A brand that sells construction kits online needs a two-legged walking robot that a child of eight or older builds from bricks by hand. It should start at a clap, walk faster when the claps come faster, and also start and pause by a button. It walks straight ahead on tables and smooth floors indoors. Steering isn't needed.

Buyers return a kit when it arrives damaged, when a join is too stiff for a child, or when the robot falls over or breaks because someone held a foot. The robot travels in pieces, so anything delicate must arrive closed and ready to use. Wires must not need routing through moving joints. Charging is from any 5 V USB supply.

All building pieces must fit the customer's existing bricks: 8 mm hole pitch, 4.9 mm round holes, beams 7.8 mm thick, cross-shaped axles 4.8 mm over arms 1.8 mm thick, 5.9 mm joint balls, and outside gears of module 1 at 20 degrees.

| Need | Target or limit |
|---|---|
| Yearly volume | 20,000 kits |
| Width over the feet | 140 mm at most |
| Length at full stride | 120 mm at most |
| Height, cables included | 210 mm at most |
| Mass, ready to walk | 230 g at most |
| Walking speed | 15 mm/s at least |
| Free foot above the table | 3 mm at least |
| Paused anywhere in the stride | stays up on a 10 degree slope |
| Supply and walking power | 3.7 V, about 1.5 W |
| Walking time per charge | 45 minutes |
| A foot held fast | drive off within 1 s, no lasting damage |
| Push needed for any one building step | 30 N at most |
| Toy safety | EN 71-1 and EN 62115 |

The designer's answer:

**What walking demands**

The robot should weigh about 206 g, or 2.0 N. On one leg, with the ankle 24 mm from the middle, the ankle carries 2.0 × 24 = 48 N mm. Each leg must also swing, and the body must lean far enough to stand on one sole. The worst load is not walking but a child holding a foot while the motor pulls.

**One motor or one per joint**

Two hips and two ankles could each have a servo. Four small ones would fit the mass limit, but the ankles' wires would cross the hips, and the child would have to set each one's zero. The gait never changes, so one motor and a linkage can do it. Motor and controller both sit on the torso, and the only cable between them crosses no joint.

**Getting the weight over one foot**

Soles that reach past the middle and interlock would need no lean. They would have to pass each other at every step, and play in the legs would make them catch. I keep the soles apart, 8.2 mm between them, and lean the body instead.

One crank pin per side does both jobs. Its throw is 5.66 mm (4 mm each way on the grid), and the two pins stand half a turn apart.

- **Step.** The fore-and-aft part swings a lever about the hip, 40 mm below the crank, by about 8 degrees each way. The lever pushes the leg 16 mm below the hip. Each foot travels 64 × (sin 8.0° + sin 8.25°) = 18 mm.
- **Lean.** The up-and-down part moves a rod that ends 25 mm outside the ankle: 5.66 / 25 = 0.23 rad, about 13 degrees each way. This comes a quarter turn after the step, as the gait needs.

Each leg is a parallelogram of two nine-hole beams, 64 mm between pivots and 32 mm apart, so the sole doesn't pitch. The rod is 105.2 mm between ball centres. Its length sets how level the soles lie, so it has to be proved on the floor with real joint play.

**Holding still when paused**

A plain gear train would waste less, but the leaning body could drive it backwards. I put a one-start worm on an eight-tooth wheel, 8 mm between centres. Its lead angle is atan(1/8) = 7.1 degrees, a little above the friction angle at 0.1, so the lock also relies on friction at the thrust faces.

| Drive step | Value |
|---|---|
| Gearbox, four stages of 22 to 10 | 2.2⁴ = 23.4 |
| With the worm, 8 to 1 | 187 |
| Efficiency, greased | 0.9⁴ × 0.93 × 0.36 × 0.92 = 0.20 |
| Crank torque at 1 mN m from the motor | 0.038 N m |
| Crank torque at 2.9 mN m, stalled | 0.11 N m |
| Needed for walking, estimated | 0.03 N m |

A 130-size motor turns 9,500 rpm free. Under load it makes 9,500 × (1 − 1/2.9) = 6,200 rpm, which is 33 rpm at the crank. Run dry, the worm would leave about 0.018 N m, too little to walk, so thread, thrust faces and bearings take silicone grease.

**Joints that don't let the feet meet**

Each leg pivot is a single pin through two beams, so its tilt lets the leg sag inward. Drafted holes are widest at their ends. The pivot pins therefore carry 4.9 mm lands there, on a 4.8 mm shank. Fixed pins are 4.98 mm only on parts of their length that lie over slots, where the wall gives. A cross hole grips one pair of axle arms and leaves the other free, so its wall can spring.

**Pieces, materials and moulds**

The frame alone runs to 80,000 a year, and fits depend on hundredths of a millimetre. That calls for injection moulding of every piece made but the board, with 0.6 degrees of draft on most faces and slides for cross-wise holes.

| Pieces | Material | What the process asks |
|---|---|---|
| Beams, frames, posts, hangers, ankle brackets and blocks, crank sliders, connectors, sleeves, rod ends | ABS | parted at half thickness or along the axis; pockets between holes |
| Axles, bushes, pins, rod brackets, link sliders | acetal | axles parted through two arms; pins slotted so they spring |
| Gears and worm wheel | acetal | gates of crank discs and gearbox gears sunk below their faces |
| Worm, gear plate | PA6, since acetal runs on both | worm parted along its axis, with slides for its cross hole; plate parted at its lower face |
| Motor case and lid, tray, button cap, plug hood and clamp | ABS | shells parted at the rim or seat, the clamp at its deck |
| Grommet | TPE | moulded onto the cable |
| Board | FR4 | etched and populated |

Motor, lithium-polymer cell (450 mAh), switches, microphone, electrical plugs and sockets, steel gear pins and screws are bought. The motor shaft is ordered 4.3 mm long from the face, which leaves 0.2 mm to the gear pin in line with it.

**Controller and cable**

The board forms the robot's chest. The cell lies behind it in a well between the hip posts, closed by two screws. The cell is 7 mm thick, and its well ends 0.7 mm short of the worm wheel. Microphone, button and slide switch sit on the board. The motor current passes a shunt: above 0.65 A for half a second counts as a stall, and the drive stays off until the button is pressed. Four 1.5 mm cores run as a flat cable over the head into the motor case, two to each motor tag. A grommet takes the pull at one end and a welded clamp at the other.

**Building and repair**

The motor unit and controller arrive closed. The child threads the worm axle and crankshaft, greases the worm, and pins frames, motor and posts into one stack. Crank discs, feet, legs, levers and rods follow. The controller goes on last and its cable plugs in. Pins pull out by hand, so a bent axle can be replaced.

**Where a held foot hurts**

At stall in mid-stride the crank pin pushes with 0.11 / 0.00566 = 19 N. Toward either end of the stride the crank's arm shortens and the push can rise further. Even in mid-stride, with the pin at its highest, 45.7 mm above the hip, at least two axles suffer. Their cross section has a modulus of about 7 mm³, and acetal yields near 65 MPa.

- **Upper lever axle**, at the connector's mouth: 19.4 × 33.8 / 7 = 94 MPa.
- **Hip axle of the lever**: the pivot force is 19.4 × (45.7 + 16) / 16 = 75 N, and 75 × 12.1 / 7 = 130 MPa.

Walking asks for barely a third of that. There is no slip clutch. I took replaceable standard axles in exchange for a simple drive, but the target isn't reached. So before any kit is sold, each lever needs an overload release toward its leg that gives way before either axle yields, whether motor or hand does the forcing. Its force, and a stall current low enough and a delay short enough to notice it slipping, have to be worked out and tested; it may add play to the step. It doesn't relieve the rod, which pushes a foot held against rolling with 19 N or more, so what that bends has to be tested too.

**Check against the brief**

| Target | Verdict |
|---|---|
| 20,000 kits a year | met by moulding: the commonest shape, the long friction pin with 18 blue and 4 red a kit, takes 440,000 × 30 s = 3,700 h a year in one cavity, at a usual 30 s a shot; tooling not costed |
| Width 140 mm | met: 120 mm flat, about 121 mm with the feet rolled |
| Length 120 mm | met: 88 + 18 = 106 mm |
| Height 210 mm | met: about 185 mm to the cable loop |
| Mass 230 g | about 206 g estimated; to be weighed |
| Speed 15 mm/s | 2 × 18 mm × 33 / 60 = 20 mm/s without slip; to be tested |
| Foot clearance 3 mm | about 4 mm estimated at a slow walk; to be tested |
| 10 degree slope | estimated to tip at 26 degrees; to be tested |
| 3.7 V, about 1.5 W | 3.7 × 0.42 = 1.55 W for the motor alone. Not shown with the board: at 60 mA it would make 3.7 × 0.48 = 1.78 W, so the board's draw has to be worked out and kept well below that |
| 45 minutes | 450 / 420 = 1.07 h for the motor alone. Aged to 80%, the cell still holds 360 mAh. In 45 minutes the motor takes 0.75 × 420 = 315 mAh, which leaves 45 mAh, or 60 mA, for the board; to be tested. A 320 mAh cell would leave only 5 mAh even when new |
| Off within 1 s | set to 0.5 s above 0.65 A, but missed once the overload release is in. It slips by 65 / 130 = half the stall torque, and halfway between 0.12 A free and 1 A stalled the motor draws only 0.56 A. Stall current and delay must come down with it; to be tested |
| No damage from a held foot | missed: both axles above can bend |
| 30 N a push | missed: a hip post pressed onto two friction pins at once takes about 2 × 22 = 44 N, and the worm axle slides through four gripping pieces at up to 25 N each, 100 N in all. Pins and cross holes must grip more lightly, so that everything one push moves stays within 30 N together: 30 / 4 = 7.5 N a piece on the worm axle. Whether they then hold while walking has to be tested |
| EN 71-1, EN 62115 | to be tested |
| Clap and button control | microphone and button are there; the control program has yet to be written, and tested for hearing claps over the motor |
| Fit with existing bricks | the brief's sizes are drawn, with axles 4.78 mm over arms 1.82 mm. Counterbores are 6 mm, not the system's 6.2 mm, so they have to be checked against the collars of the customer's pins |
| Any 5 V USB supply | planned for 0.16 A, where a standard port gives 0.5 A; to be tested |
| Straight ahead | both feet step 18 mm; slip and play to be tested on smooth floors |

Other weak spots: a hand forcing a foot with 6 to 7 N can already bend the lever's hip axle, the feet pass with only 2 to 3 mm to spare by estimate, and walking depends on the child greasing the worm. The gap has to be measured with real joint play, and the soles narrowed if they touch. The worm has to arrive greased in its frame. The model doesn't have the changes called for above yet: it lacks the overload releases and the lower stall current and delay, and still has the tighter pins and cross holes and a worm that the child fits and greases.

design.py (build123d, millimetres) builds the pieces and their assembly, and ends with product, the parts list, where each made piece names the folder of its shop programs. Its other words: bodies: what moves as one, the first standing still; joins: how the copies of a body hold; joints: a tree, each at 0 in the pose drawn; loops: pins that close a linkage; couples: gears, screws, belts and cables; cables: drawn only; order: each copy with the way it comes from, and how far; show: about six seconds of the product at work; yearly: how many are made in a year; spec: the ratings, loads, sizes and flows of such a product; drives: what moves each axis; balances: it walks, flies, swims or balances. Part 1 of 2:

FILE: design.py
"""Brick-built biped walker. One motor turns a crank; each crank pin swings a leg through a lever and rolls its ankle through a rod.

Left and right are as one faces the robot. It walks toward -y.
"""
import math
from collections import defaultdict
from functools import cache

from build123d import *


# ---------------------------------------------------------------- the studless 8 mm building system
PITCH = 8
GAP = 0.2  # between neighbours on the grid
THICK = PITCH - GAP  # a beam, along its holes
WIDE = 7.4  # a beam, across its holes
HOLE, HOLE_LAND = 4.9, 0.3  # pin hole of the system; a friction pin grips its parallel land
COUNTERBORE, COUNTERBORE_DEPTH = 6, 0.8  # 6.2 in the system, which leaves too thin a rim
DRAFT = 0.6
SLOPE = math.tan(math.radians(DRAFT))
POCKET, POCKET_DEPTH, POCKET_RING = 5.2, 2.9, 7.1  # coring between two holes
AXLE, AXLE_ARM, AXLE_LEAD = 4.78, 1.82, 0.5  # cross axle of the system
CROSS, CROSS_FREE = 4.74, 4.9  # cross hole: one pair of slots grips the axle's tips and the other is free, so the wall springs oval
CROSS_ARM, CROSS_LAND, CROSS_LEAD = 1.88, 1, 0.35
SMOOTH, TIGHT = 4.8, 4.98  # shank of every pin; the bands of a friction pin
SNUG = 4.9  # a pivot pin's lands, at both ends of each hole, where its draft has widened it
BAND, BAND_RAMP, BAND_SLOT = 1, 0.5, 6  # a band lies over a slot, where the wall gives
COLLAR, COLLAR_HALF = 5.8, 0.8
LIP, LIP_LEAD, LIP_LAND, LIP_FLATS, PIN_TIP = 5.5, 0.35, 0.1, 2.8, 4.8
PIN_BORE, PIN_SLOT, PIN_SLOT_LONG = 2.8, 1.5, 6.8
STOP_SUNK = 0.75  # the head of an axle, into its counterbore
WAIST, FLANGE = 6.7, 1.2  # bushes and connectors
SOCKET_FLOOR, ROD_FLOOR = 4.2, 4.4  # from a connector's or rod end's eye to the end of its axle
SLEEVE_WEB = 0.8
BALL, BALL_NECK, BALL_FOOT, BALL_OUT, BALL_CORE = 5.9, 3.2, 4.8, 5, 1.2  # tow ball of the system
SEAT, SEAT_MOUTH, SEAT_STOP, SEAT_FLARE, SEAT_WIDE, SEAT_RING = 6.05, 5.4, 4.8, 6.2, 7, 8.1
SEAT_SLIT, SEAT_STEP, SHUT_OFF = 1.2, 0.4, 5  # the jaws' lips begin this far beyond the ball's middle, at this angle
SLIDER_BELOW, SLIDER_ABOVE = 8, 10

# ---------------------------------------------------------------- the linkage
SOLE_Z, ANKLE_Z, SHIN_Z, LINK_Z, HIP_Z, CRANK_Z = 4, 12, 20, 68, 84, 124
POST_X, LEG_X, LEVER_X, FOOT_X, KNUCKLE_X = 16, 24, 32, 32, 40
HIP_Y = 16  # front and rear leg beam, from the middle
CRANK_Y, WORM_Y, MOTOR_Y, CHEST_Y = -8, 0, 16, -24
KNUCKLE_Z = ANKLE_Z + 2 * PITCH
SPUR_Z = HIP_Z + PITCH
FRAME_HALF_LONG, FRAME_HALF_WIDE = 3 * PITCH, 2 * PITCH  # corner holes of the 5 x 7 frame
ANKLE_HALF, ANKLE_SLEEVE, ANKLE_STEP = FRAME_HALF_WIDE + THICK / 2, 7.7, 0.05  # the ankle block fills the room between its brackets
CROWN_Z = CRANK_Z + FRAME_HALF_LONG + PITCH
THROW = math.hypot(PITCH / 2, PITCH / 2)
ROD_SHORT, ROD_LONG = 3, 9  # its two axles, in holes
ROD = 2 * ROD_FLOOR + (ROD_SHORT + ROD_LONG) * PITCH - 2 * GAP + SLEEVE_WEB
CRANK_ANGLE = 44  # the left pin, above the rear dead centre

# ---------------------------------------------------------------- outer gears, module 1
PRESSURE_ANGLE = 20
CRANK_TEETH, SPUR_TEETH, WHEEL_TEETH = 40, 16, 8
GEAR_FACE, GEAR_WEB, BACKLASH = 3.8, 1.6, 0.15
CRANK_RIM, CRANK_WINDOW, CRANK_WINDOW_AT = 34.4, 4, 14.4
CRANK_NOTCH = 2  # between two counterbores of the hub; it takes the gate's pip
SPUR_WINDOW, SPUR_WINDOW_AT = 2.6, 4.6
WORM_LEAD, WORM_PITCH, WORM_TIP, WORM_ROOT, WORM_THREAD, WORM_END = math.pi, 8, 9.7, 6, 1.38, 1.8
WHEEL_TIP, WHEEL_ROOT, WHEEL_BACKLASH = 9.6, 6, 0.1

# ---------------------------------------------------------------- motor unit; heights from its output face
FINE, PINION_TEETH, FINE_TEETH, FINE_SHIFT, FINE_BACKLASH = 0.5, 10, 22, 0.3, 0.04
SIDE_PIN_Y = FINE * (PINION_TEETH + FINE_TEETH) / 2
GEAR_PIN, GEAR_BORE, GEAR_GRIP = 2, 2.1, 1.95
STACK, LAYER, FINE_FACE, PINION_FACE, THRUST, THRUST_HIGH = 11, 2.6, 2, 2.9, 3.8, 0.2
WEB_FROM, WEB_TO, GATE_SUNK = 4.6, 8, 0.5  # a wheel's sunken web takes the gate's pip
PINION_LONG, PINION_DIMPLE = 2.4, 3.5
CENTRE_PIN_AT, CENTRE_PIN, SIDE_PIN_AT, SIDE_PIN = 8.7, 12, 9.2, 16
PLATE_AT, PLATE, PLATE_RIM, PLATE_BOSS = 9.6, 1.3, 1.8, 4.4  # the plate that carries the gears
BEARING_AT, BEARING, WALL_LEAD = 8.3, 1.2, 0.4  # the wall under it, which seats the output hub and the plate's boss
BRIDGE_AT, BRIDGE, BRIDGE_TO, BRIDGE_ROOM = 18.9, 1.8, 3.2, 2  # the wall that bears the top of the centre pin
JOURNAL, JOURNAL_BORE, SHOULDER, SHOULDER_HIGH = 7.4, 7.6, 9, 0.3
CAN, CAN_FLATS, CAN_LONG, CAN_AT, CAN_PLAY = 20, 15, 25, 25.2, 0.1  # 130-size motor
CAN_NOSE, CAN_NOSE_LONG, CAN_TAIL, CAN_TAIL_LONG, SHAFT_LONG = 6, 1.6, 10, 2, 4.3  # the motor's maker cuts the shaft to the gearbox's length
TAG_APART, TAG_AT, TAG = 6, 22.5, (2.4, 0.6, 3)
CASE_LONG, CASE_HALF, CASE_WALL, CASE_CORNER, CASE_EDGE = 7 * PITCH - GAP, 11.8, 1.5, 2.5, 0.5
CASE_FRONT, CASE_BACK = -11.9, 16
RELIEF_FROM, RELIEF_TO, RELIEF_FRONT = 15, 33, -10  # room for the worm
RIB = 1.2
CRADLE_AT, TAIL_RIB = (28, 42), 9
CASE_SCREWS, CASE_BOSS, LID_BOSS, CASE_SEAT = ((3.6, 12.4), (35.6, 12.4)), 4.4, 6.8, 2
CASE_SCREW, CASE_SCREW_LONG, CASE_SCREW_HEAD, CASE_SCREW_HIGH = 2.2, 9.5, 4.2, 1.8
PEGS, PEG, PEG_HIGH, PEG_BOSS = ((2.4, -9.5), (53.2, 13.4)), 2, 2, 3.8
OUTLET_Y, GROMMET, GROMMET_FLANGE, GROMMET_FOOT, GROMMET_SQUEEZE = -8.4, (8.4, 3.6), 1.2, 2, 0.4
MOTOR_Z = SPUR_Z + PITCH / 2 + GAP / 2

# ---------------------------------------------------------------- controller; x right, y up, z out of its face
CHEST_WIDE, CHEST_HIGH = 5 * PITCH - GAP, 7 * PITCH - GAP
BOARD = 1.6
BOARD_Z = THICK / 2 - BOARD
TRAY_WALL = 1.3
WELL_WIDE, WELL_HIGH, WELL_DEEP = 23.6, 41, 6.6  # its back stays clear of the worm wheel
CELL = (20, 36, 7)
BOARD_SCREWS, BOARD_BOSS, BOARD_HOLE = ((-16, 16), (16, -16)), 4, 2
BOARD_SCREW, BOARD_SCREW_LONG, BOARD_SCREW_HEAD, BOARD_SCREW_HIGH = 1.7, 6, 3.2, 1.4
PILOT = 0.8  # of a tapping screw's diameter
LEG_LONG = 3  # leads through the board
MIC_AT, MIC, MIC_HIGH, MIC_LEGS, MIC_DRILL = (0, 4.5), 9, 7, ((-1.27, 0), (1.27, 0)), 0.8
BUTTON_AT, BUTTON, BUTTON_HIGH, BUTTON_TRAVEL, BUTTON_DRILL = (0, -9), 12, 3.5, 0.3, 1.3  # 12 mm tactile switch
BUTTON_LEGS = [(x, y) for x in (-6.25, 6.25) for y in (-2.5, 2.5)]
PLUNGER, PLUNGER_TOP, STEM, STEM_TOP, STEM_NECK, STEM_HEAD = 7, 4.3, 3.8, 7.3, 2.9, 1.8  # its square stem
CAP, CAP_HIGH, CAP_WALL, CAP_AT = 12.8, 5.5, 1.2, 4.5
CAP_FINGER, CAP_BARB = 1.1, 0.2
SWITCH_AT, SWITCH, SWITCH_LEGS, SWITCH_DRILL = (-13, -10), (4, 11.6, 5.4), ((0, 2.5), (0, 0), (0, -2.5)), 0.9
KNOB, KNOB_HIGH, KNOB_TRAVEL = 2, 2, 2
LAMPS = [(12.5, y) for y in (9.5, 4.75, 0)]
USB_AT = (0, -25.2)  # Micro-USB B
USB_NOTCH = (10, 1.8)  # in the tray, for the socket's legs
HEADER_AT, HEADER, HEADER_WALL, HEADER_DRILL = (0, 18), (9.9, 4.5, 6), 0.5, 0.75  # JST PH, 4 ways
HEADER_LEGS = [(x, 0) for x in (-3, -1, 1, 3)]
PLUG_FOOT, PLUG_FLANGE_AT, PLUG_TOP, PLUG_WIDE = 1.2, 7.1, 8, 9.8  # JST PHR-4, mated
HOOD_WIDE, HOOD_LONG, HOOD_HIGH, HOOD_WALL = 14, 16, 14, 1.3
HOOD_RIB, DECK, JAW = 1, 1, 2
CORE, CORE_SQUEEZED = 1.5, 1.2  # one core of the flat cable, 24 AWG; between the hood and the clamp's jaw
CABLE_HIGH = HOOD_HIGH - HOOD_WALL - CORE_SQUEEZED / 2  # over the board
CELL_SOCKET_AT, CELL_SOCKET, CELL_PLUG = (14, 14), (4.3, 5.4, 1.4), (4, 4.2, 1.1)  # JST ACH, 3 ways
CELL_LEAD, CELL_LEAD_PITCH = 0.8, 1.2
PLUG_GRIP = 0.04  # both plugs are this much wider than their sockets
CELL_PLUG_AT = Vector((CELL_PLUG[0] - CELL_SOCKET[0]) / 2, 0, CELL_PLUG[2] / 2 - CELL_SOCKET[2])

X, Y, Z = Vector(1, 0, 0), Vector(0, 1, 0), Vector(0, 0, 1)
BASE = (Align.CENTER, Align.CENTER, Align.MIN)
HANGING = (Align.CENTER, Align.CENTER, Align.MAX)


def place(at, x=X, z=Z):
    """Where a piece lies: its origin, and the ways that its own x and z point."""
    return Plane(origin=at, x_dir=x, z_dir=z).location


def row(count):
    return [(k - (count - 1) / 2) * PITCH for k in range(count)]


# ================================================================ features of the building system
@cache
def pin_hole(bore=HOLE):
    """Through a beam along z, with a counterbore at each end."""
    floor = THICK / 2 - COUNTERBORE_DEPTH
    with BuildPart() as hole:
        with BuildSketch(Plane.XZ):
            Polygon((0, 0), (bore / 2, 0), (bore / 2, HOLE_LAND / 2), (bore / 2 + (floor - HOLE_LAND / 2) * SLOPE, floor), (COUNTERBORE / 2, floor),
                    (COUNTERBORE / 2 + (PITCH / 2 - floor) * SLOPE, PITCH / 2), (0, PITCH / 2), align=None)
            mirror(about=Plane.XZ)
        revolve(axis=Axis.Z)
    return hole.part


@cache
def side_hole(reach=PITCH / 2):
    """A pin hole that one core draws out along z: counterbore outside only."""
    floor = THICK / 2 - COUNTERBORE_DEPTH
    with BuildPart() as hole:
        with BuildSketch(Plane.XZ):
            Polygon((0, -THICK / 2), (HOLE / 2, -THICK / 2), (HOLE / 2 + 2 * floor * SLOPE, floor), (COUNTERBORE / 2, floor), (COUNTERBORE / 2 + (reach - floor) * SLOPE, reach), (0, reach), align=None)
        revolve(axis=Axis.Z)
    return hole.part


@cache
def cross(across, arm):
    with BuildSketch() as section:
        Rectangle(PITCH, arm)
        Rectangle(arm, PITCH)
        Circle(across / 2, mode=Mode.INTERSECT)
    return section.sketch


def cross_slots(across, length):
    """One pair of slots along z, with a lead-in at both mouths; their tips lie on y and are parallel over a land in the middle."""
    flank, end = CROSS_ARM / 2 + (length / 2 - CROSS_LEAD) * SLOPE, (length + GAP) / 2
    with BuildPart() as slots:
        with BuildSketch(Plane.XZ):
            Polygon((0, 0), (CROSS_ARM / 2, 0), (flank, length / 2 - CROSS_LEAD), (flank + CROSS_LEAD + GAP / 2, end), (0, end), align=None)
            mirror(about=Plane.XZ)
            mirror(about=Plane.YZ)
        extrude(amount=PITCH / 2, both=True)
        with BuildSketch(Plane.XZ):
            Polygon((0, 0), (across / 2, 0), (across / 2, CROSS_LAND / 2), (across / 2 + (end - CROSS_LAND / 2) * SLOPE, end), (0, end), align=None)
            mirror(about=Plane.XZ)
        revolve(axis=Axis.Z, mode=Mode.INTERSECT)
    return slots.part


@cache
def cross_hole(length=THICK):
    """For an axle along z, about its middle."""
    with BuildPart() as hole:
        add(cross_slots(CROSS, length))
        add(cross_slots(CROSS_FREE, length), rotation=(0, 0, 90))
    return hole.part


def socket_slots(across, floor, mouth):
    """One pair of parallel slots along x, with a lead-in at the mouth; their tips lie on y."""
    with BuildPart() as slots:
        with BuildSketch(Plane.XZ):
            Polygon((floor, 0), (mouth + GAP, 0), (mouth + GAP, CROSS_ARM / 2 + CROSS_LEAD + GAP), (mouth - CROSS_LEAD, CROSS_ARM / 2), (floor, CROSS_ARM / 2), align=None)
            mirror(about=Plane.XZ)
        extrude(amount=PITCH / 2, both=True)
        Cylinder(across / 2, 4 * PITCH, rotation=(0, 90, 0), mode=Mode.INTERSECT)
    return slots.part


@cache
def cross_socket(floor, mouth):
    """Blind, along x; it grips over its whole length."""
    with BuildPart() as hole:
        add(socket_slots(CROSS, floor, mouth))
        add(socket_slots(CROSS_FREE, floor, mouth), rotation=(90, 0, 0))
    return hole.part


@cache
def pocket():
    """The coring between two holes that lie along x, in both faces."""
    with BuildPart() as core:
        with BuildSketch(Plane.XY.offset(THICK / 2)):
            Rectangle(PITCH, POCKET)
            with GridLocations(PITCH, 0, 2, 1):
                Circle(POCKET_RING / 2, mode=Mode.SUBTRACT)
        extrude(amount=-POCKET_DEPTH, taper=DRAFT)
        mirror(about=Plane.XY)
    return core.part


@cache
def round_end(width):
    """Cuts an end that points along x round about y."""
    with BuildPart() as waste:
        with BuildSketch(Plane.XZ):
            with Locations((PITCH / 8, 0)):
                Rectangle(PITCH, 2 * PITCH)
            with Locations((-PITCH / 2, 0)):
                SlotCenterToCenter(PITCH, WIDE, mode=Mode.SUBTRACT)
        extrude(amount=width / 2, both=True)
    return waste.part


@cache
def prong(holes, shank):
    """One end of a pin, along x from the middle of its collar: hollow, slotted, with a lip that catches in the counterbore.

    The lip's back slopes at 45 degrees, so a hand pulls the pin out again. A friction pin is tight only on a band in each hole.
    A pivot pin turns on a land at each end of its hole, so that the beam on it hardly rocks.
    """
    end = holes * PITCH - GAP / 2
    crest = end - LIP_LEAD - LIP_LAND
    catch = crest - (LIP - shank) / 2
    middles = [(k + 0.5) * PITCH for k in range(holes)]
    bands = []
    if shank == TIGHT:
        for x in middles:
            bands += [(x - BAND / 2 - BAND_RAMP, SMOOTH / 2), (x - BAND / 2, shank / 2), (x + BAND / 2, shank / 2), (x + BAND / 2 + BAND_RAMP, SMOOTH / 2)]
    flank = [(COLLAR_HALF, SMOOTH / 2), *bands[:-2]]
    if shank == SNUG:
        flank = [(COLLAR_HALF, SNUG / 2), (COLLAR_HALF + BAND, SNUG / 2), (COLLAR_HALF + BAND + BAND_RAMP, SMOOTH / 2), (catch - BAND - BAND_RAMP, SMOOTH / 2), (catch - BAND, SNUG / 2)]
    with BuildPart() as pin:
        with BuildSketch():  # the last band runs on to the lip
            Polygon((0, PIN_BORE / 2), (end, PIN_BORE / 2 + end * SLOPE), (end, PIN_TIP / 2), (crest + LIP_LAND, LIP / 2), (crest, LIP / 2), (catch, shank / 2),
                    *reversed(flank), (COLLAR_HALF, COLLAR / 2), (0, COLLAR / 2), align=None)
        revolve(axis=Axis.X)
        with BuildSketch():
            with Locations((end, 0)):
                SlotOverall(2 * PIN_SLOT_LONG, PIN_SLOT)
            for x in middles[:-1] if bands else ():
                with Locations((x, 0)):
                    SlotOverall(BAND_SLOT, PIN_SLOT)
        extrude(amount=LIP, both=True, mode=Mode.SUBTRACT)
        with Locations(*[(catch, 0, side * (LIP_FLATS / 2 + 1)) for side in (-1, 1)]):
            Box(1, LIP, 2, align=(Align.MIN, Align.CENTER, Align.CENTER), mode=Mode.SUBTRACT)
    return pin.part


@cache
def axle_socket(floor):
    """A connector's arm along x: waist, flange and blind cross hole."""
    end = 1.5 * PITCH - GAP / 2
    with BuildPart() as arm:
        with BuildSketch():
            Polygon((0, 0), (end, 0), (end, WIDE / 2), (end - FLANGE, WIDE / 2), (end - FLANGE - 0.5, WAIST / 2), (0, WAIST / 2), align=None)
        revolve(axis=Axis.X)
        add(cross_socket(floor, end), mode=Mode.SUBTRACT)
    return arm.part


@cache
def gear(teeth, module, shift=0, backlash=BACKLASH, tip=None, root=None):
    """Involute teeth; one is centred on x."""
    angle = math.radians(PRESSURE_ANGLE)
    pitch = module * teeth / 2
    base = pitch * math.cos(angle)
    outer = tip / 2 if tip else pitch + module * (1 + shift)
    inner = root / 2 if root else pitch - module * (1.25 - shift)
    start = max(base, inner)

    def involute(a):
        return math.tan(a) - a

    def flank(radius, tooth, side):
        half = (module * (math.pi / 2 + 2 * shift * math.tan(angle)) - backlash) / (2 * pitch) + involute(angle) - involute(math.acos(base / max(radius, base)))
        turn = 2 * math.pi * tooth / teeth + side * half
        return radius * math.cos(turn), radius * math.sin(turn)

    with BuildSketch() as section:
        with BuildLine():
            for k in range(teeth):
                for side in (-1, 1):
                    ThreePointArc(*[flank(r, k, side) for r in (start, (start + outer) / 2, outer)])
                    if inner < start:
                        Line(flank(inner, k, side), flank(start, k, side))
                Line(flank(outer, k, -1), flank(outer, k, 1))
                Line(flank(inner, k, 1), flank(inner, k + 1, -1))
        make_face()
    return section.sketch


# ================================================================ beams, frames and blocks
def straight_beam(holes):
    with BuildPart() as beam:
        with BuildSketch():
            SlotCenterToCenter((holes - 1) * PITCH, WIDE)
        extrude(amount=THICK / 2, both=True, taper=DRAFT)
        with GridLocations(PITCH, 0, holes, 1):
            add(pin_hole(), mode=Mode.SUBTRACT)
        with GridLocations(PITCH, 0, holes - 1, 1):
            add(pocket(), mode=Mode.SUBTRACT)
    return beam.part


def make_leg_beam():
    return straight_beam(9)


def make_sole_beam():
    return straight_beam(7)


def make_link_beam():
    return straight_beam(5)


def make_short_beam():
    return straight_beam(3)


FRAME_SIDE_HOLES = [place((x, s * FRAME_HALF_WIDE, 0), X, s * Y) for s in (-1, 1) for x in row(7)[1::2]] + [place((s * FRAME_HALF_LONG, y, 0), Y, s * X) for s in (-1, 1) for y in row(3)]


def make_frame():
    """5 x 7, for the soles and the torso. The side holes end inside in a relief that takes a pin's lip."""
    window = (2 * FRAME_HALF_LONG - THICK, 2 * FRAME_HALF_WIDE - THICK)
    with BuildPart() as frame:
        with BuildSketch():
            RectangleRounded(2 * FRAME_HALF_LONG + THICK, 2 * FRAME_HALF_WIDE + THICK, THICK / 2)
        extrude(amount=THICK / 2, both=True, taper=DRAFT)
        with BuildSketch():
            Rectangle(*window)
            with GridLocations(2 * PITCH, 0, 3, 1):
                Rectangle(COUNTERBORE, window[1] + 2 * COUNTERBORE_DEPTH)
            with GridLocations(0, PITCH, 1, 3):
                Rectangle(window[0] + 2 * COUNTERBORE_DEPTH, COUNTERBORE)
        extrude(amount=PITCH / 2, both=True, taper=-DRAFT, mode=Mode.SUBTRACT)
        with GridLocations(2 * PITCH, 2 * FRAME_HALF_WIDE, 4, 2):
            add(pin_hole(), mode=Mode.SUBTRACT)
        with Locations(*FRAME_SIDE_HOLES):
            add(side_hole(), mode=Mode.SUBTRACT)
    return frame.part


def make_ankle_bracket():
    """Bent 2 x 4; the short arm carries the ankle."""
    with BuildPart() as beam:
        with BuildSketch():
            SlotCenterPoint((1.5 * PITCH, 0), (0, 0), WIDE)
            SlotCenterPoint((0, PITCH / 2), (0, 0), WIDE)
        extrude(amount=THICK / 2, both=True, taper=DRAFT)
        with Locations((0, PITCH), (0, 0), (PITCH, 0), (2 * PITCH, 0)):
            add(pin_hole(), mode=Mode.SUBTRACT)
        with Locations((3 * PITCH, 0)):
            add(cross_hole(), mode=Mode.SUBTRACT)
        with Locations(place((0, PITCH / 2, 0), Y), *[Pos((k + 0.5) * PITCH, 0) for k in range(3)]):
            add(pocket(), mode=Mode.SUBTRACT)
    return beam.part


BRACKET_PINS = [(x, -PITCH / 2, 0) for x in (0, 2 * PITCH)]


def make_rod_bracket():
    """Bent 3 x 3, with two pins that stand in the sole's frame."""
    with BuildPart() as bracket:
        with BuildSketch():
            SlotCenterPoint((PITCH, 0), (0, 0), WIDE)
            SlotCenterPoint((0, PITCH), (0, 0), WIDE)
            with Locations((PITCH, 0)):
                Rectangle(2 * PITCH + WIDE, PITCH / 2, align=(Align.CENTER, Align.MAX))
        extrude(amount=THICK / 2, both=True, taper=DRAFT)
        with Locations(*[place(Vector(at) + GAP / 2 * Y, -Y) for at in BRACKET_PINS]):
            Cylinder(COLLAR / 2, GAP, rotation=(0, 90, 0))
        with Locations(*[place(at, -Y) for at in BRACKET_PINS]):
            add(prong(1, TIGHT))
        with Locations((0, PITCH), (0, 0), (PITCH, 0)):
            add(pin_hole(), mode=Mode.SUBTRACT)
        with Locations((2 * PITCH, 0), (0, 2 * PITCH)):
            add(cross_hole(), mode=Mode.SUBTRACT)
        with Locations(*[place((k + 0.5) * PITCH * way, way) for way in (X, Y) for k in range(2)]):
            add(pocket(), mode=Mode.SUBTRACT)
    return bracket.part


@cache
def ankle_bore(reach=ANKLE_HALF):
    """Along x, for the whole length of a long pin: two parallel steps, and a counterbore for its collar."""
    floor, step = ANKLE_HALF - COUNTERBORE_DEPTH, ANKLE_HALF - THICK
    with BuildPart() as bore:
        with BuildSketch():
            Polygon((PITCH / 2, 0), (reach, 0), (reach, COUNTERBORE / 2 + (reach - floor) * SLOPE), (floor, COUNTERBORE / 2),
                    (floor, (HOLE + ANKLE_STEP) / 2), (step + 1, (HOLE + ANKLE_STEP) / 2), (step, HOLE / 2), (PITCH / 2, HOLE / 2), align=None)
        revolve(axis=Axis.X)
    return bore.part


def make_ankle_block():
    """A three-hole beam with two lugs. Their sleeves carry the ankle pins up to the brackets, and bear against these."""
    inner, outer = PITCH / 2 + GAP / 2 + COUNTERBORE_DEPTH, PITCH + WIDE / 2
    with BuildPart() as block:
        with BuildSketch():
            SlotCenterToCenter(2 * PITCH, WIDE)
            with GridLocations(inner + outer, 0, 2, 1):
                Rectangle(outer - inner, 1.5 * PITCH, align=(Align.CENTER, Align.MAX))
        extrude(amount=THICK / 2, both=True, taper=DRAFT)
        with Locations(place((0, -PITCH, 0), -Y)):
            add(round_end(4 * PITCH), mode=Mode.SUBTRACT)
        with BuildSketch(*[Plane((s * (outer - 1), -PITCH, 0), Y, s * X) for s in (-1, 1)]):
            Circle(ANKLE_SLEEVE / 2)
        extrude(amount=ANKLE_HALF - outer + 1)
        with GridLocations(PITCH, 0, 3, 1):
            add(pin_hole(), mode=Mode.SUBTRACT)
        with GridLocations(PITCH, 0, 2, 1):
            add(pocket(), mode=Mode.SUBTRACT)
        with Locations((0, -PITCH)), PolarLocations(0, 2):
            add(ankle_bore(), mode=Mode.SUBTRACT)
    return block.part


def make_hip_post():
    """Nine holes up the torso: the hip's eye lies across the others, and the next one takes an axle."""
    with BuildPart() as post:
        with BuildSketch():
            SlotCenterPoint((4 * PITCH, 0), (0, 0), WIDE)
            Rectangle(THICK, THICK)
        extrude(amount=THICK / 2, both=True, taper=DRAFT)
        with Locations(place((0, 0, 0), -X)):
            add(round_end(PITCH), mode=Mode.SUBTRACT)
        with Locations(place((0, 0, 0), X, Y)):
            add(pin_hole(), mode=Mode.SUBTRACT)
        with Locations((PITCH, 0)):
            add(cross_hole(), mode=Mode.SUBTRACT)
        with Locations(*[(k * PITCH, 0) for k in range(2, 9)]):
            add(pin_hole(), mode=Mode.SUBTRACT)
        with Locations(*[((k + 0.5) * PITCH, 0) for k in range(1, 8)]):
            add(pocket(), mode=Mode.SUBTRACT)
    return post.part


def make_hanger():
    """Two cross holes at right angles; it holds the lever's axle."""
    with BuildPart() as block:
        with BuildSketch():
            SlotCenterPoint((PITCH / 2, 0), (0, 0), WIDE)
            with Locations((PITCH, 0)):
                Rectangle(THICK, THICK)
        extrude(amount=THICK / 2, both=True, taper=DRAFT)
        with Locations((PITCH, 0)):
            add(round_end(PITCH), mode=Mode.SUBTRACT)
        with Locations(Pos(0, 0), place((PITCH, 0, 0), X, Y)):
            add(cross_hole(), mode=Mode.SUBTRACT)
    return block.part


def slide_bore(below, above):
    """For the lever's axle, along y, narrowest in the middle."""
    middle, half = (above - below) / 2, (above + below) / 2 + 1
    with BuildPart() as bore:
        with BuildSketch():
            Polygon((0, middle - half), (HOLE / 2 + half * SLOPE, middle - half), (HOLE / 2, middle), (HOLE / 2 + half * SLOPE, middle + half), (0, middle + half), align=None)
        revolve(axis=Axis.Y)
    return bore.part


def make_crank_slider():
    """Rides on the lever; the crank pin turns in its lower hole and the rod hangs on the upper."""
    with BuildPart() as slider:
        with BuildSketch():
            SlotCenterPoint((0, PITCH / 2), (0, 0), WIDE)
            Polygon((0, -WIDE / 2), (PITCH / 2, -WIDE / 2), (PITCH / 2, -SLIDER_BELOW), (1.5 * PITCH, -SLIDER_BELOW), (1.5 * PITCH, SLIDER_ABOVE), (0, SLIDER_ABOVE), align=None)
        extrude(amount=THICK / 2, both=True, taper=DRAFT)
        with Locations((PITCH, 0)):
            add(round_end(3 * PITCH), mode=Mode.SUBTRACT)
            add(slide_bore(SLIDER_BELOW, SLIDER_ABOVE), mode=Mode.SUBTRACT)
        with Locations((0, 0), (0, PITCH)):
            add(pin_hole(), mode=Mode.SUBTRACT)
        with Locations(place((0, PITCH / 2, 0), Y)):
            add(pocket(), mode=Mode.SUBTRACT)
    return slider.part


# ================================================================ connectors, bushes and axles
def make_connector():
    """Two axle sockets in line, and an eye between them."""
    with BuildPart() as connector:
        with BuildSketch():
            Circle(WIDE / 2)
        extrude(amount=THICK / 2, both=True, taper=DRAFT)
        with PolarLocations(0, 2):
            add(axle_socket(SOCKET_FLOOR))
        add(pin_hole(), mode=Mode.SUBTRACT)
    return connector.part


SEAT_LIP_Z, SEAT_STOP_Z = math.sqrt(SEAT**2 - SEAT_MOUTH**2) / 2, -math.sqrt(SEAT**2 - SEAT_STOP**2) / 2


@cache
def seat_root():
    """The side of a rod end's ring that lies toward its socket."""
    lean = PITCH / 2 * math.tan(math.radians(SHUT_OFF))
    with BuildPart() as root:
        with BuildSketch(Plane.XZ):
            Polygon((lean - SEAT_STEP, -PITCH / 2), (PITCH / 2, -PITCH / 2), (PITCH / 2, PITCH / 2), (-lean - SEAT_STEP, PITCH / 2), align=None)
        extrude(amount=PITCH / 2, both=True)
    return root.part


def half_seat(lip, lip_z, mouth, open_end, mode):
    """The ball's room on one side of the step: spherical up to a lip toward one face, and open toward the other."""
    face = math.copysign(SEAT_WIDE / 2, lip_z)
    with BuildPart() as room:
        with BuildSketch(Plane.XZ):
            with BuildLine():
                RadiusArc((SEAT / 2, 0), (lip / 2, lip_z), -math.copysign(SEAT / 2, lip_z))
                Polyline((lip / 2, lip_z), (mouth / 2, face), (0, face), (0, -face), (open_end / 2, -face), (SEAT / 2, 0))
            make_face()
        revolve(axis=Axis.Z)
        add(seat_root(), mode=mode)
    return room.part


def make_rod_end():
    """An axle socket and a slit ring. The ball comes in from +z: the two jaws spring over it, and a deeper lip at their root stops it.

    No lip lies over another, so both cores draw straight out
    """
    with BuildPart() as end:
        with BuildSketch():
            Circle(SEAT_RING / 2)
        extrude(amount=SEAT_WIDE / 2, both=True, taper=DRAFT)
        add(axle_socket(ROD_FLOOR))
        add(half_seat(SEAT_MOUTH, SEAT_LIP_Z, SEAT_FLARE, SEAT + SEAT_WIDE * SLOPE, Mode.SUBTRACT), mode=Mode.SUBTRACT)
        add(half_seat(SEAT_STOP, SEAT_STOP_Z, SEAT_STOP + GAP, SEAT_FLARE, Mode.INTERSECT), mode=Mode.SUBTRACT)
        with BuildSketch():
            with Locations((-SEAT / 2, 0)):
                Rectangle(PITCH / 2, SEAT_SLIT)
        extrude(amount=PITCH / 2, both=True, taper=-DRAFT, mode=Mode.SUBTRACT)
    return end.part


def make_sleeve():
    """Joins two axles end to end."""
    with BuildPart() as sleeve:
        Cylinder(WIDE / 2, 2 * PITCH - GAP, rotation=(0, 90, 0))
        chamfer(sleeve.edges().filter_by(GeomType.CIRCLE), 0.6)
        with PolarLocations(0, 2):
            add(cross_socket(SLEEVE_WEB / 2, PITCH - GAP / 2), mode=Mode.SUBTRACT)
    return sleeve.part


@cache
def spool():
    """The outside of a bush, along x."""
    with BuildPart() as body:
        with BuildSketch():
            Polygon((0, 0), (THICK / 2, 0), (THICK / 2, WIDE / 2), (THICK / 2 - FLANGE, WIDE / 2), (THICK / 2 - FLANGE - 0.5, WAIST / 2), (0, WAIST / 2), align=None)
            mirror(about=Plane.YZ)
        revolve(axis=Axis.X)
    return body.part


def make_bush():
    with BuildPart() as bush:
        add(spool())
        add(cross_hole(), rotation=(0, 90, 0), mode=Mode.SUBTRACT)
    return bush.part


def cross_bar(start, end):
    """A length of cross axle along x, with a lead-in at both ends."""
    with BuildPart() as axle:
        with Locations(((start + end) / 2, 0, 0)):
            Cylinder(AXLE / 2, end - start, rotation=(0, 90, 0))
        chamfer(axle.edges().filter_by(GeomType.CIRCLE), AXLE_LEAD)
        with BuildSketch(Plane.YZ.offset(start)):
            with GridLocations(AXLE + AXLE_ARM, AXLE + AXLE_ARM, 2, 2):
                Rectangle(AXLE, AXLE)
        extrude(amount=end - start, mode=Mode.SUBTRACT)
    return axle.part


def plain_axle(holes):
    return cross_bar(-(holes * PITCH - GAP) / 2, (holes * PITCH - GAP) / 2)


def make_stub_axle():
    return plain_axle(2)


def make_short_rod_axle():
    return plain_axle(ROD_SHORT)


def make_lower_lever_axle():
    return plain_axle(4)


def make_hanger_axle():
    return plain_axle(5)


def make_crankshaft():
    return plain_axle(7)


def make_upper_lever_axle():
    return plain_axle(8)


def make_long_rod_axle():
    return plain_axle(ROD_LONG)


def make_worm_axle():
    return plain_axle(11)


def make_stop_axle():
    """Four holes long, with a head that lies in a counterbore."""
    half = 2 * PITCH - GAP / 2
    with BuildPart() as axle:
        add(cross_bar(-half, half))
        with BuildSketch(Plane.YZ.offset(half - STOP_SUNK)):
            Circle(COLLAR / 2)
        extrude(amount=COLLAR_HALF)
    return axle.part


# ================================================================ pins
def two_ended_pin(holes, shank):
    """The collar lies one hole from the -x end."""
    with BuildPart() as pin:
        add(prong(holes - 1, shank))
        add(prong(1, shank), rotation=(0, 0, 180))
    return pin.part


def make_friction_pin():
    return two_ended_pin(2, TIGHT)


def make_pivot_pin():
    return two_ended_pin(2, SNUG)


def make_long_friction_pin():
    return two_ended_pin(3, TIGHT)


def make_long_pivot_pin():
    return two_ended_pin(3, SMOOTH)


def make_axle_pin():
    """A friction pin toward +x, an axle toward -x."""
    with BuildPart() as pin:
        add(prong(1, TIGHT))
        with BuildSketch(Plane.YZ):
            Circle(COLLAR / 2)
        extrude(amount=AXLE_LEAD + GAP)
        add(cross_bar(GAP / 2 - PITCH, AXLE_LEAD))
    return pin.part


def make_stop_pin():
    """Two holes long, with a bush for a head."""
    with BuildPart() as pin:
        add(prong(2, TIGHT))
        with Locations((-THICK / 2, 0, 0)):
            add(spool())
        add(cross_socket(FLANGE, THICK), rotation=(0, 0, 180), mode=Mode.SUBTRACT)
        with BuildSketch(Plane.YZ):
            Circle(PIN_BORE / 2)
        extrude(amount=-FLANGE, mode=Mode.SUBTRACT)
    return pin.part


def make_ball_pin():
    """The ball stands out along -x."""
    with BuildPart() as pin:
        add(prong(1, TIGHT))
        with BuildSketch():
            Polygon((0, 0), (0, BALL_FOOT / 2), (-1, BALL_NECK / 2), (-BALL_OUT, BALL_NECK / 2), (-BALL_OUT, 0), align=None)
            with Locations((-BALL_OUT, 0)):
                Circle(BALL / 2)
            split(bisect_by=Plane.XZ, keep=Keep.BOTTOM)
        revolve(axis=Axis.X)
        with BuildSketch(Plane.YZ):
            Circle(BALL_CORE / 2)
        extrude(amount=-BALL_OUT - BALL_CORE / 2, taper=DRAFT, mode=Mode.SUBTRACT)
    return pin.part


def pin_head(hole):
    """An eye along z, with a collar toward +x."""
    with BuildPart() as head:
        with BuildSketch():
            Circle(WIDE / 2)
            Rectangle(PITCH / 2, WIDE, align=(Align.MIN, Align.CENTER))
        extrude(amount=THICK / 2, both=True, taper=DRAFT)
        with Locations((PITCH / 2, 0, 0)):
            Cylinder(COLLAR / 2, GAP, rotation=(0, 90, 0), align=HANGING)
        add(hole, mode=Mode.SUBTRACT)
    return head.part


def headed_pin(hole):
    """A pin with a hole across its head."""
    with BuildPart() as pin:
        add(pin_head(hole))
        with Locations((PITCH / 2, 0, 0)):
            add(prong(1, TIGHT))
    return pin.part


def make_link_slider():
    """Its eye floats on the lever's lower end, and its axle pushes the leg's cross link.

    The axle's line crosses the lever's, so the lever lies parallel to the leg beams and the eye needn't slide under load
    """
    with BuildPart() as slider:
        add(pin_head(pin_hole()))
        add(cross_bar(PITCH / 2 - AXLE_LEAD - GAP, 2.5 * PITCH - GAP / 2))
        with BuildSketch(Plane.YZ.offset(PITCH / 2)):
            Circle(COLLAR / 2)
        extrude(amount=AXLE_LEAD + GAP)
    return slider.part


def make_eye_pin():
    return headed_pin(pin_hole())


def make_cross_eye_pin():
    return headed_pin(cross_hole())


# ================================================================ outer gears
def make_crank_gear():
    """The 40-tooth gear serves as the crank disc: a pin stands in one of its four inner holes."""
    with BuildPart() as wheel:
        extrude(gear(CRANK_TEETH, 1), amount=GEAR_FACE / 2, both=True)
        Cylinder(CRANK_RIM / 2, GEAR_FACE, mode=Mode.SUBTRACT)
        Cylinder(CRANK_RIM / 2, GEAR_WEB)
        with PolarLocations(CRANK_WINDOW_AT, 4, start_angle=45):
            Cylinder(CRANK_WINDOW / 2, GEAR_WEB, mode=Mode.SUBTRACT)
        with BuildSketch():
            for turn in (0, 90):
                RectangleRounded(3 * PITCH + THICK, PITCH + THICK, THICK / 2, rotation=turn)
        extrude(amount=THICK / 2, both=True, taper=DRAFT)
        with Locations(*[(x, y) for x in row(4) for y in row(4) if min(abs(x), abs(y)) < PITCH]):
            add(pin_hole(), mode=Mode.SUBTRACT)
        add(cross_hole(), mode=Mode.SUBTRACT)
        with PolarLocations(PITCH, 4):
            add(cross_hole(), mode=Mode.SUBTRACT)
        with Locations((PITCH / 2, 0, THICK / 2)):
            Box(CRANK_NOTCH, PITCH / 2, GATE_SUNK, align=HANGING, mode=Mode.SUBTRACT)
    return wheel.part


def make_spur_gear():
    with BuildPart() as wheel:
        extrude(gear(SPUR_TEETH, 1), amount=GEAR_FACE / 2, both=True)
        with BuildSketch():
            Circle(WAIST / 2)
        extrude(amount=THICK / 2, both=True, taper=DRAFT)
        with PolarLocations(SPUR_WINDOW_AT, 4, start_angle=45):
            Cylinder(SPUR_WINDOW / 2, GEAR_FACE, mode=Mode.SUBTRACT)
        add(cross_hole(), mode=Mode.SUBTRACT)
    return wheel.part


def make_worm_wheel():
    with BuildPart() as wheel:
        extrude(gear(WHEEL_TEETH, 1, backlash=WHEEL_BACKLASH, tip=WHEEL_TIP, root=WHEEL_ROOT), amount=THICK / 2, both=True)
        add(cross_hole(), mode=Mode.SUBTRACT)
    return wheel.part


def worm_groove():
    """One turn of the gap between the threads, right-handed, from half a lead above the crest on x."""
    def half_gap(radius):
        return (WORM_LEAD - WORM_THREAD) / 2 + (radius - WORM_PITCH / 2) * math.tan(math.radians(PRESSURE_ANGLE))

    inner, outer = WORM_ROOT / 2, WORM_TIP / 2 + GAP
    with BuildPart() as groove:
        with BuildLine():
            Helix(WORM_LEAD, WORM_LEAD, WORM_PITCH / 2, center=(0, 0, WORM_LEAD / 2))
        with BuildSketch(Plane.XZ):
            Polygon(*[(r, WORM_LEAD / 2 + side * half_gap(r)) for r, side in ((inner, -1), (outer, -1), (outer, 1), (inner, 1))], align=None)
        sweep(is_frenet=True)
    return groove.part


def make_worm():
    """One start, two holes long."""
    with BuildPart() as worm:
        Cylinder(WORM_TIP / 2, 2 * PITCH - GAP, rotation=(0, 0, 45))
        chamfer(worm.edges().filter_by(GeomType.CIRCLE), WORM_END)
        groove = worm_groove()
        for turn in range(-4, 3):
            with Locations((0, 0, turn * WORM_LEAD)):
                add(groove, mode=Mode.SUBTRACT)
        add(cross_hole(2 * PITCH - GAP), mode=Mode.SUBTRACT)
    return worm.part


def pinion_teeth():
    return gear(PINION_TEETH, FINE, FINE_SHIFT, FINE_BACKLASH)


def wheel_teeth():
    return gear(FINE_TEETH, FINE, -FINE_SHIFT, FINE_BACKLASH)


def make_motor_pinion():
    """The dimple takes the gate's pip and leads the shaft in."""
    with BuildPart() as pinion:
        extrude(pinion_teeth(), amount=PINION_LONG)
        Cylinder(GEAR_GRIP / 2, PINION_LONG, align=BASE, mode=Mode.SUBTRACT)
        with Locations((0, 0, PINION_LONG)):
            Cone((PINION_DIMPLE - GATE_SUNK) / 2, PINION_DIMPLE / 2, GATE_SUNK, align=HANGING, mode=Mode.SUBTRACT)
    return pinion.part


@cache
def fine_wheel():
    """With a sunken web and a thrust boss on its upper face."""
    with BuildPart() as wheel:
        extrude(wheel_teeth(), amount=FINE_FACE)
        with BuildSketch(Plane.XY.offset(FINE_FACE)):
            Circle(WEB_TO / 2)
            Circle(WEB_FROM / 2, mode=Mode.SUBTRACT)
        extrude(amount=-GATE_SUNK, mode=Mode.SUBTRACT)
        with Locations((0, 0, FINE_FACE)):
            Cylinder(THRUST / 2, THRUST_HIGH, align=BASE)
    return wheel.part


def cluster(pinion_face):
    with BuildPart() as wheel:
        extrude(pinion_teeth(), amount=pinion_face)
        with Locations((0, 0, pinion_face)):
            add(fine_wheel())
        Cylinder(GEAR_BORE / 2, pinion_face + LAYER, align=BASE, mode=Mode.SUBTRACT)
    return wheel.part


def make_compound_gear():
    return cluster(PINION_FACE)


def make_first_gear():
    """Its longer pinion reaches past the bridge."""
    return cluster(PINION_FACE + BRIDGE_ROOM)


def make_output_gear():
    """Its hub runs in both walls of the case and takes a cross axle of the system."""
    with BuildPart() as wheel:
        with BuildSketch(Plane.XY.offset(STACK)):
            Circle(JOURNAL / 2)
        extrude(amount=-STACK, taper=DRAFT)
        with Locations((0, 0, STACK)):
            Cylinder(SHOULDER / 2, SHOULDER_HIGH, align=BASE)
        with Locations((0, 0, STACK + SHOULDER_HIGH)):
            add(fine_wheel())
        with Locations(place((0, 0, THICK), -Z, X)):
            add(cross_socket(0, THICK), mode=Mode.SUBTRACT)
        with Locations((0, 0, CENTRE_PIN_AT)):
            Cylinder(GEAR_GRIP / 2, CENTRE_PIN, align=BASE, mode=Mode.SUBTRACT)
    return wheel.part


def make_gear_plate():
    """Holds the output hub and the side pin at their centres: the gears are stacked on it, and go into the case as one."""
    with BuildPart() as plate:
        with BuildSketch():
            Circle(JOURNAL_BORE / 2 + PLATE_RIM)
            SlotCenterPoint((0, SIDE_PIN_Y / 2), (0, SIDE_PIN_Y), JOURNAL)
            Circle(JOURNAL_BORE / 2, mode=Mode.SUBTRACT)
        extrude(amount=PLATE)
        with Locations((0, SIDE_PIN_Y, 0)):
            Cylinder(PLATE_BOSS / 2, PLATE_AT - BEARING_AT, align=HANGING)
        with Locations((0, SIDE_PIN_Y, SIDE_PIN_AT - PLATE_AT)):
            Cylinder(GEAR_GRIP / 2, SIDE_PIN, align=BASE, mode=Mode.SUBTRACT)
        chamfer(plate.faces().sort_by(Axis.Z)[-1].inner_wires().edges(), GAP)
    return plate.part


def case_outline(inset=0):
    """In the parting face: x up the motor, y toward the back."""
    with BuildSketch() as outline:
        Polygon((0, CASE_FRONT), (RELIEF_FROM - 2, CASE_FRONT), (RELIEF_FROM, RELIEF_FRONT), (RELIEF_TO, RELIEF_FRONT), (RELIEF_TO + 2, CASE_FRONT),
                (CASE_LONG, CASE_FRONT), (CASE_LONG, CASE_BACK), (0, CASE_BACK), align=None)
        fillet(outline.vertices().group_by(Axis.Y)[-1], CASE_CORNER)
        if inset:
            offset(amount=-inset, kind=Kind.INTERSECTION)
    return outline.sketch


def case_seats():
    """All that runs along the motor in the parting face: journals, seats for pin and plate, the can's bed and the cable's outlet."""
    with BuildPart() as seats:
        for start, length, y, across in ((-1, STACK + 1, 0, JOURNAL_BORE), (SIDE_PIN_AT, SIDE_PIN, SIDE_PIN_Y, GEAR_PIN), (CAN_AT - CAN_NOSE_LONG - 1, CAN_NOSE_LONG + 2, 0, CAN_NOSE + CAN_PLAY),
                                         (BEARING_AT - GAP, BEARING + 2 * GAP, SIDE_PIN_Y, PLATE_BOSS + CAN_PLAY / 2), (BRIDGE_AT - 1, BRIDGE + 2, 0, GEAR_BORE),
                                         (CAN_AT + CAN_LONG - 1, CAN_TAIL_LONG + 1, 0, CAN_TAIL + CAN_PLAY)):
            with BuildSketch(Plane.YZ.offset(start)):
                with Locations((y, 0)):
                    Circle(across / 2)
            extrude(amount=length)
        with BuildSketch(Plane.YZ.offset(CAN_AT + 1)):
            Circle((CAN + CAN_PLAY) / 2)
            Rectangle(CAN_FLATS + CAN_PLAY, 2 * CAN, mode=Mode.INTERSECT)
        extrude(amount=CAN_LONG - 2)
        with BuildSketch(Plane.YZ.offset(CASE_LONG - CASE_WALL - 1)):
            with Locations((OUTLET_Y, 0)):
                Rectangle(GROMMET[1] - GROMMET_SQUEEZE, GROMMET[0] - GROMMET_SQUEEZE)
        extrude(amount=CASE_WALL + 2)
    return seats.part


LUG_AT = (THICK / 2, CASE_LONG - THICK / 2)
LUG_Y = -PITCH


@cache
def lug():
    """Stands on the case along z, with a pin hole along y through its origin."""
    root = POST_X - CASE_HALF + 1
    with BuildPart() as ear:
        with BuildSketch(Plane.XY.offset(-root)):
            Rectangle(WIDE + CAN_PLAY, THICK - GAP)
        extrude(amount=root + WIDE / 2 + CAN_PLAY, taper=DRAFT)
        with Locations(place((0, 0, 0), Z, X)):
            add(round_end(PITCH), mode=Mode.SUBTRACT)
        with Locations(place((0, 0, 0), X, Y)):
            add(pin_hole(), mode=Mode.SUBTRACT)
    return ear.part


def case_half(side, boss):
    """The half on +z (side 1) or -z, with its walls, cradles, bosses and two lugs for pins."""
    with BuildPart() as half:
        extrude(case_outline(), amount=side * CASE_HALF, taper=DRAFT)
        chamfer(half.faces().sort_by(Axis((0, 0, 0), side * Z))[-1].edges(), CASE_EDGE)
        with BuildSketch(mode=Mode.PRIVATE) as rooms:
            add(case_outline(CASE_WALL))
            for start, end in ((BEARING_AT, BEARING_AT + BEARING), (CAN_AT - CAN_NOSE_LONG - CAN_PLAY, CAN_AT - CAN_PLAY), *[(at, at + RIB) for at in CRADLE_AT]):
                with Locations((start, 0)):
                    Rectangle(end - start, 3 * CASE_BACK, align=(Align.MIN, Align.CENTER), mode=Mode.SUBTRACT)
            with Locations((CAN_AT + CAN_LONG + CAN_PLAY, 0)):
                Rectangle(RIB, TAIL_RIB, align=(Align.MIN, Align.MIN), mode=Mode.SUBTRACT)
            with Locations((BRIDGE_AT, BRIDGE_TO)):
                Rectangle(BRIDGE, CASE_BACK, align=(Align.MIN, Align.MAX), mode=Mode.SUBTRACT)
            with Locations(*CASE_SCREWS):
                Rectangle(boss, boss, mode=Mode.SUBTRACT)
            with Locations(*PEGS):
                Rectangle(PEG_BOSS, PEG_BOSS, mode=Mode.SUBTRACT)
        for room in rooms.faces():
            extrude(room, amount=CASE_HALF - CASE_WALL, dir=side * Z, taper=DRAFT, mode=Mode.SUBTRACT)
        with BuildSketch(Plane.XZ.offset(-SIDE_PIN_Y / 2)):  # the walls beside the gears lead them in
            for start, end in ((BEARING_AT + BEARING, BRIDGE_AT), (BRIDGE_AT + BRIDGE, CAN_AT - CAN_NOSE_LONG - CAN_PLAY)):
                Polygon((start - WALL_LEAD, 0), (end + WALL_LEAD, 0), (end - WALL_LEAD, side * 2 * WALL_LEAD), (start + WALL_LEAD, side * 2 * WALL_LEAD), align=None)
        extrude(amount=CASE_BACK - CASE_WALL - GAP - SIDE_PIN_Y / 2, both=True, mode=Mode.SUBTRACT)
        add(case_seats(), mode=Mode.SUBTRACT)
        with Locations(*[place((at, LUG_Y, side * POST_X), X, side * Z) for at in LUG_AT]):
            add(lug())
    return half.part


def make_motor_case():
    """The left half: the screws bite into it."""
    with BuildPart() as case:
        add(case_half(1, CASE_BOSS))
        with BuildSketch():
            with Locations(*CASE_SCREWS):
                Circle((PILOT * CASE_SCREW + CAN_PLAY) / 2)
            with Locations(*PEGS):
                Circle((PEG + CAN_PLAY) / 2)
        extrude(amount=CASE_SCREW_LONG - CASE_SEAT + 1, taper=DRAFT, mode=Mode.SUBTRACT)
    return case.part


def screw_wells():
    with BuildPart() as wells:
        with BuildSketch(Plane.XY.offset(-CASE_SEAT)):
            with Locations(*CASE_SCREWS):
                Circle(CASE_SCREW_HEAD / 2 + GAP)
        extrude(amount=-CASE_HALF, taper=-DRAFT)
    return wells.part


def make_motor_lid():
    """The right half, with the pegs and the screws' wells."""
    with BuildPart() as lid:
        add(case_half(-1, LID_BOSS))
        add(screw_wells(), mode=Mode.SUBTRACT)
        with Locations(*CASE_SCREWS):
            Cylinder((CASE_SCREW + GAP) / 2, CASE_SEAT, align=HANGING, mode=Mode.SUBTRACT)
        with Locations(*PEGS):
            Cylinder(PEG / 2, PEG_HIGH, align=BASE)
        chamfer(lid.edges().group_by(Axis.Z)[-1], 0.3)
    return lid.part


def cable_section():
    with BuildSketch(Plane.YZ) as section:
        SlotOverall(4 * CORE, CORE)
    return section.sketch


def make_grommet():
    """The strain relief, moulded onto the cable along x. The case squeezes its neck, and its foot takes a pull inside the end wall."""
    neck = CASE_WALL + GAP
    with BuildPart() as grommet:
        Box(neck, *GROMMET)
        with BuildSketch(Plane.XY.offset(-GROMMET[1] / 2)):
            for side, thick in ((-1, GROMMET_FOOT), (1, GROMMET_FLANGE)):
                with Locations((side * (neck + thick) / 2, 0)):
                    Rectangle(thick, GROMMET[0] + 2 * GROMMET_FLANGE)
        extrude(amount=GROMMET[1] + GROMMET_FLANGE)
        extrude(cable_section(), amount=2 * neck, both=True, mode=Mode.SUBTRACT)
    return grommet.part


def make_motor_can():
    """130 size, its front face on z = 0, with two solder tags."""
    with BuildPart() as can:
        with BuildSketch():
            Circle(CAN / 2)
            Rectangle(CAN, CAN_FLATS, mode=Mode.INTERSECT)
        extrude(amount=CAN_LONG)
        Cylinder(CAN_NOSE / 2, CAN_NOSE_LONG, align=HANGING)
        with Locations((0, 0, CAN_LONG)):
            Cylinder(CAN_TAIL / 2, CAN_TAIL_LONG, align=BASE)
        with Locations(*[(s * TAG_APART / 2, -(CAN_FLATS + TAG[1]) / 2, TAG_AT) for s in (-1, 1)]):
            Box(*TAG)
        Cylinder((GEAR_PIN + 0.04) / 2, 2 * CAN_LONG, mode=Mode.SUBTRACT)
    return can.part


def make_motor_rotor():
    with BuildPart() as rotor:
        with Locations((0, 0, -SHAFT_LONG)):
            Cylinder(GEAR_PIN / 2, SHAFT_LONG + CAN_LONG - CAN_PLAY, align=BASE)
        chamfer(rotor.edges().sort_by(Axis.Z)[0], GAP)
    return rotor.part


def dowel(length):
    with BuildPart() as pin:
        Cylinder(GEAR_PIN / 2, length, align=BASE)
        chamfer(pin.edges().filter_by(GeomType.CIRCLE), GAP)
    return pin.part


def make_centre_pin():
    return dowel(CENTRE_PIN)


def make_side_pin():
    return dowel(SIDE_PIN)

def tapping_screw(d, length, head, high):
    with BuildPart() as screw:
        with BuildSketch(Plane.XZ):
            Polygon((0, -length), (0.1 * d, -length), (d / 2, 0.8 * d - length), (d / 2, 0), (head / 2, 0), (head / 2, 0.6 * high), (head / 3, high), (0, high), align=None)
        revolve(axis=Axis.Z)
        with BuildSketch(Plane.XY.offset(high)):
            add(cross(head / 2, head / 8))
        extrude(amount=-high / 2, mode=Mode.SUBTRACT)
    return screw.part


def make_case_screw():
    return tapping_screw(CASE_SCREW, CASE_SCREW_LONG, CASE_SCREW_HEAD, CASE_SCREW_HIGH)


def make_board_screw():
    return tapping_screw(BOARD_SCREW, BOARD_SCREW_LONG, BOARD_SCREW_HEAD, BOARD_SCREW_HIGH)


# ================================================================ controller
CHEST_PINS = [(x, y) for x in (-FRAME_HALF_WIDE, FRAME_HALF_WIDE) for y in (-FRAME_HALF_LONG, FRAME_HALF_LONG)]
TRAY_FLOOR = -THICK / 2 + TRAY_WALL
LEADED = ((MIC_AT, MIC_LEGS, MIC_DRILL), (BUTTON_AT, BUTTON_LEGS, BUTTON_DRILL), (SWITCH_AT, SWITCH_LEGS, SWITCH_DRILL), (HEADER_AT, HEADER_LEGS, HEADER_DRILL))


def tray_corners(size):
    """Room round each of the four pins, out to the tray's edges."""
    with BuildSketch() as corners:
        with Locations(*[(x + math.copysign(PITCH / 2, x), y + math.copysign(PITCH / 2, y)) for x, y in CHEST_PINS]):
            RectangleRounded(size + PITCH, size + PITCH, size / 2)
    return corners.sketch


def usb_notch(extra=0):
    with BuildPart() as notch:
        with BuildSketch(Plane.XY.offset(BOARD_Z)):
            with Locations((USB_AT[0], (TRAY_WALL - CHEST_HIGH) / 2)):
                Rectangle(USB_NOTCH[0] + 2 * extra, 2 * TRAY_WALL)
        extrude(amount=-USB_NOTCH[1] - extra, taper=3)
    return notch.part


def make_tray():
    """Carries the board, and the cell in a well that lies between the hip posts."""
    with BuildPart() as tray:
        with BuildSketch(Plane.XY.offset(BOARD_Z)) as outline:
            RectangleRounded(CHEST_WIDE, CHEST_HIGH, THICK / 2)
        extrude(amount=-THICK / 2 - BOARD_Z, taper=DRAFT)
        with BuildSketch(Plane.XY.offset(BOARD_Z)):
            add(outline.sketch_local)
            add(tray_corners(THICK), mode=Mode.INTERSECT)
        extrude(amount=BOARD)
        with BuildSketch(Plane.XY.offset(-THICK / 2)):
            RectangleRounded(WELL_WIDE, WELL_HIGH, 2)
        extrude(amount=-WELL_DEEP, taper=DRAFT)
        with BuildSketch(Plane.XY.offset(BOARD_Z)):
            Rectangle(CHEST_WIDE - 2 * TRAY_WALL, CHEST_HIGH - 2 * TRAY_WALL)
            add(tray_corners(THICK), mode=Mode.SUBTRACT)
            for x, y in BOARD_SCREWS:
                with Locations((x + math.copysign(BOARD_BOSS / 2, x), y)):
                    SlotCenterToCenter(BOARD_BOSS, BOARD_BOSS, mode=Mode.SUBTRACT)
        extrude(amount=TRAY_FLOOR - BOARD_Z, taper=DRAFT, mode=Mode.SUBTRACT)
        with BuildSketch(Plane.XY.offset(TRAY_FLOOR)):
            RectangleRounded(WELL_WIDE - 2 * TRAY_WALL, WELL_HIGH - 2 * TRAY_WALL, 0.7)
        extrude(amount=-WELL_DEEP, taper=DRAFT, mode=Mode.SUBTRACT)
        with Locations(*CHEST_PINS):  # the pins' lips pass freely; their collars centre the tray and their heads hold it on the posts
            add(pin_hole(LIP + GAP / 2), mode=Mode.SUBTRACT)
        add(usb_notch(), mode=Mode.SUBTRACT)
        with BuildSketch(Plane.XY.offset(BOARD_Z)):
            with Locations(*BOARD_SCREWS):
                Circle((PILOT * BOARD_SCREW + CAN_PLAY) / 2)
        extrude(amount=BOARD - BOARD_SCREW_LONG - 0.7, taper=DRAFT, mode=Mode.SUBTRACT)
    return tray.part


def board_outline():
    with BuildSketch() as outline:
        Rectangle(CHEST_WIDE, CHEST_HIGH)
        add(tray_corners(THICK + 2 * GAP), mode=Mode.SUBTRACT)
    return outline.sketch


def make_board():
    """The controller's face."""
    with BuildPart() as board:
        with BuildSketch():
            add(board_outline())
            with Locations(*BOARD_SCREWS):
                Circle(BOARD_HOLE / 2, mode=Mode.SUBTRACT)
            for at, legs, drill in LEADED:
                with Locations(at), Locations(*legs):
                    Circle(drill / 2, mode=Mode.SUBTRACT)
        extrude(amount=BOARD)
    return board.part


def leads(legs, drill):
    with BuildPart() as pins:
        with Locations(*legs):
            Cylinder((drill - GAP) / 2, LEG_LONG, align=HANGING)
    return pins.part


def make_cell():
    with BuildPart() as cell:
        Box(*CELL, align=BASE)
        fillet(cell.edges().filter_by(Axis.Y), 1.5)
    return cell.part


def make_cell_socket():
    with BuildPart() as socket:
        Box(*CELL_SOCKET, align=HANGING)
        with Locations(CELL_PLUG_AT):
            Box(*CELL_PLUG, mode=Mode.SUBTRACT)
    return socket.part


def make_cell_plug():
    with BuildPart() as plug:
        Box(*(Vector(CELL_PLUG) + PLUG_GRIP * Y))
    return plug.part


def make_microphone():
    with BuildPart() as mic:
        Cylinder(MIC / 2, MIC_HIGH, align=BASE)
        fillet(mic.edges().sort_by(Axis.Z)[-1], 0.5)
        add(leads(MIC_LEGS, MIC_DRILL))
    return mic.part


def make_button_body():
    with BuildPart() as body:
        with BuildSketch():
            RectangleRounded(BUTTON, BUTTON, 0.5)
        extrude(amount=BUTTON_HIGH)
        with Locations(*BUTTON_LEGS):
            Box(BUTTON_DRILL, BUTTON_DRILL, BUTTON_HIGH / 2, align=BASE)
        add(leads(BUTTON_LEGS, BUTTON_DRILL))
        with Locations((0, 0, 1)):
            Cylinder((PLUNGER + CAN_PLAY) / 2, BUTTON_HIGH, align=BASE, mode=Mode.SUBTRACT)
    return body.part


def make_button_plunger():
    with BuildPart() as plunger:
        with Locations((0, 0, PLUNGER_TOP)):
            Cylinder(PLUNGER / 2, PLUNGER_TOP - 1 - BUTTON_TRAVEL, align=HANGING)
            Box(STEM_NECK, STEM_NECK, STEM_TOP - PLUNGER_TOP, align=BASE)
        with Locations((0, 0, STEM_TOP)):
            Box(STEM, STEM, STEM_HEAD, align=HANGING)
        chamfer(plunger.edges().group_by(Axis.Z)[-1], 0.3)
    return plunger.part
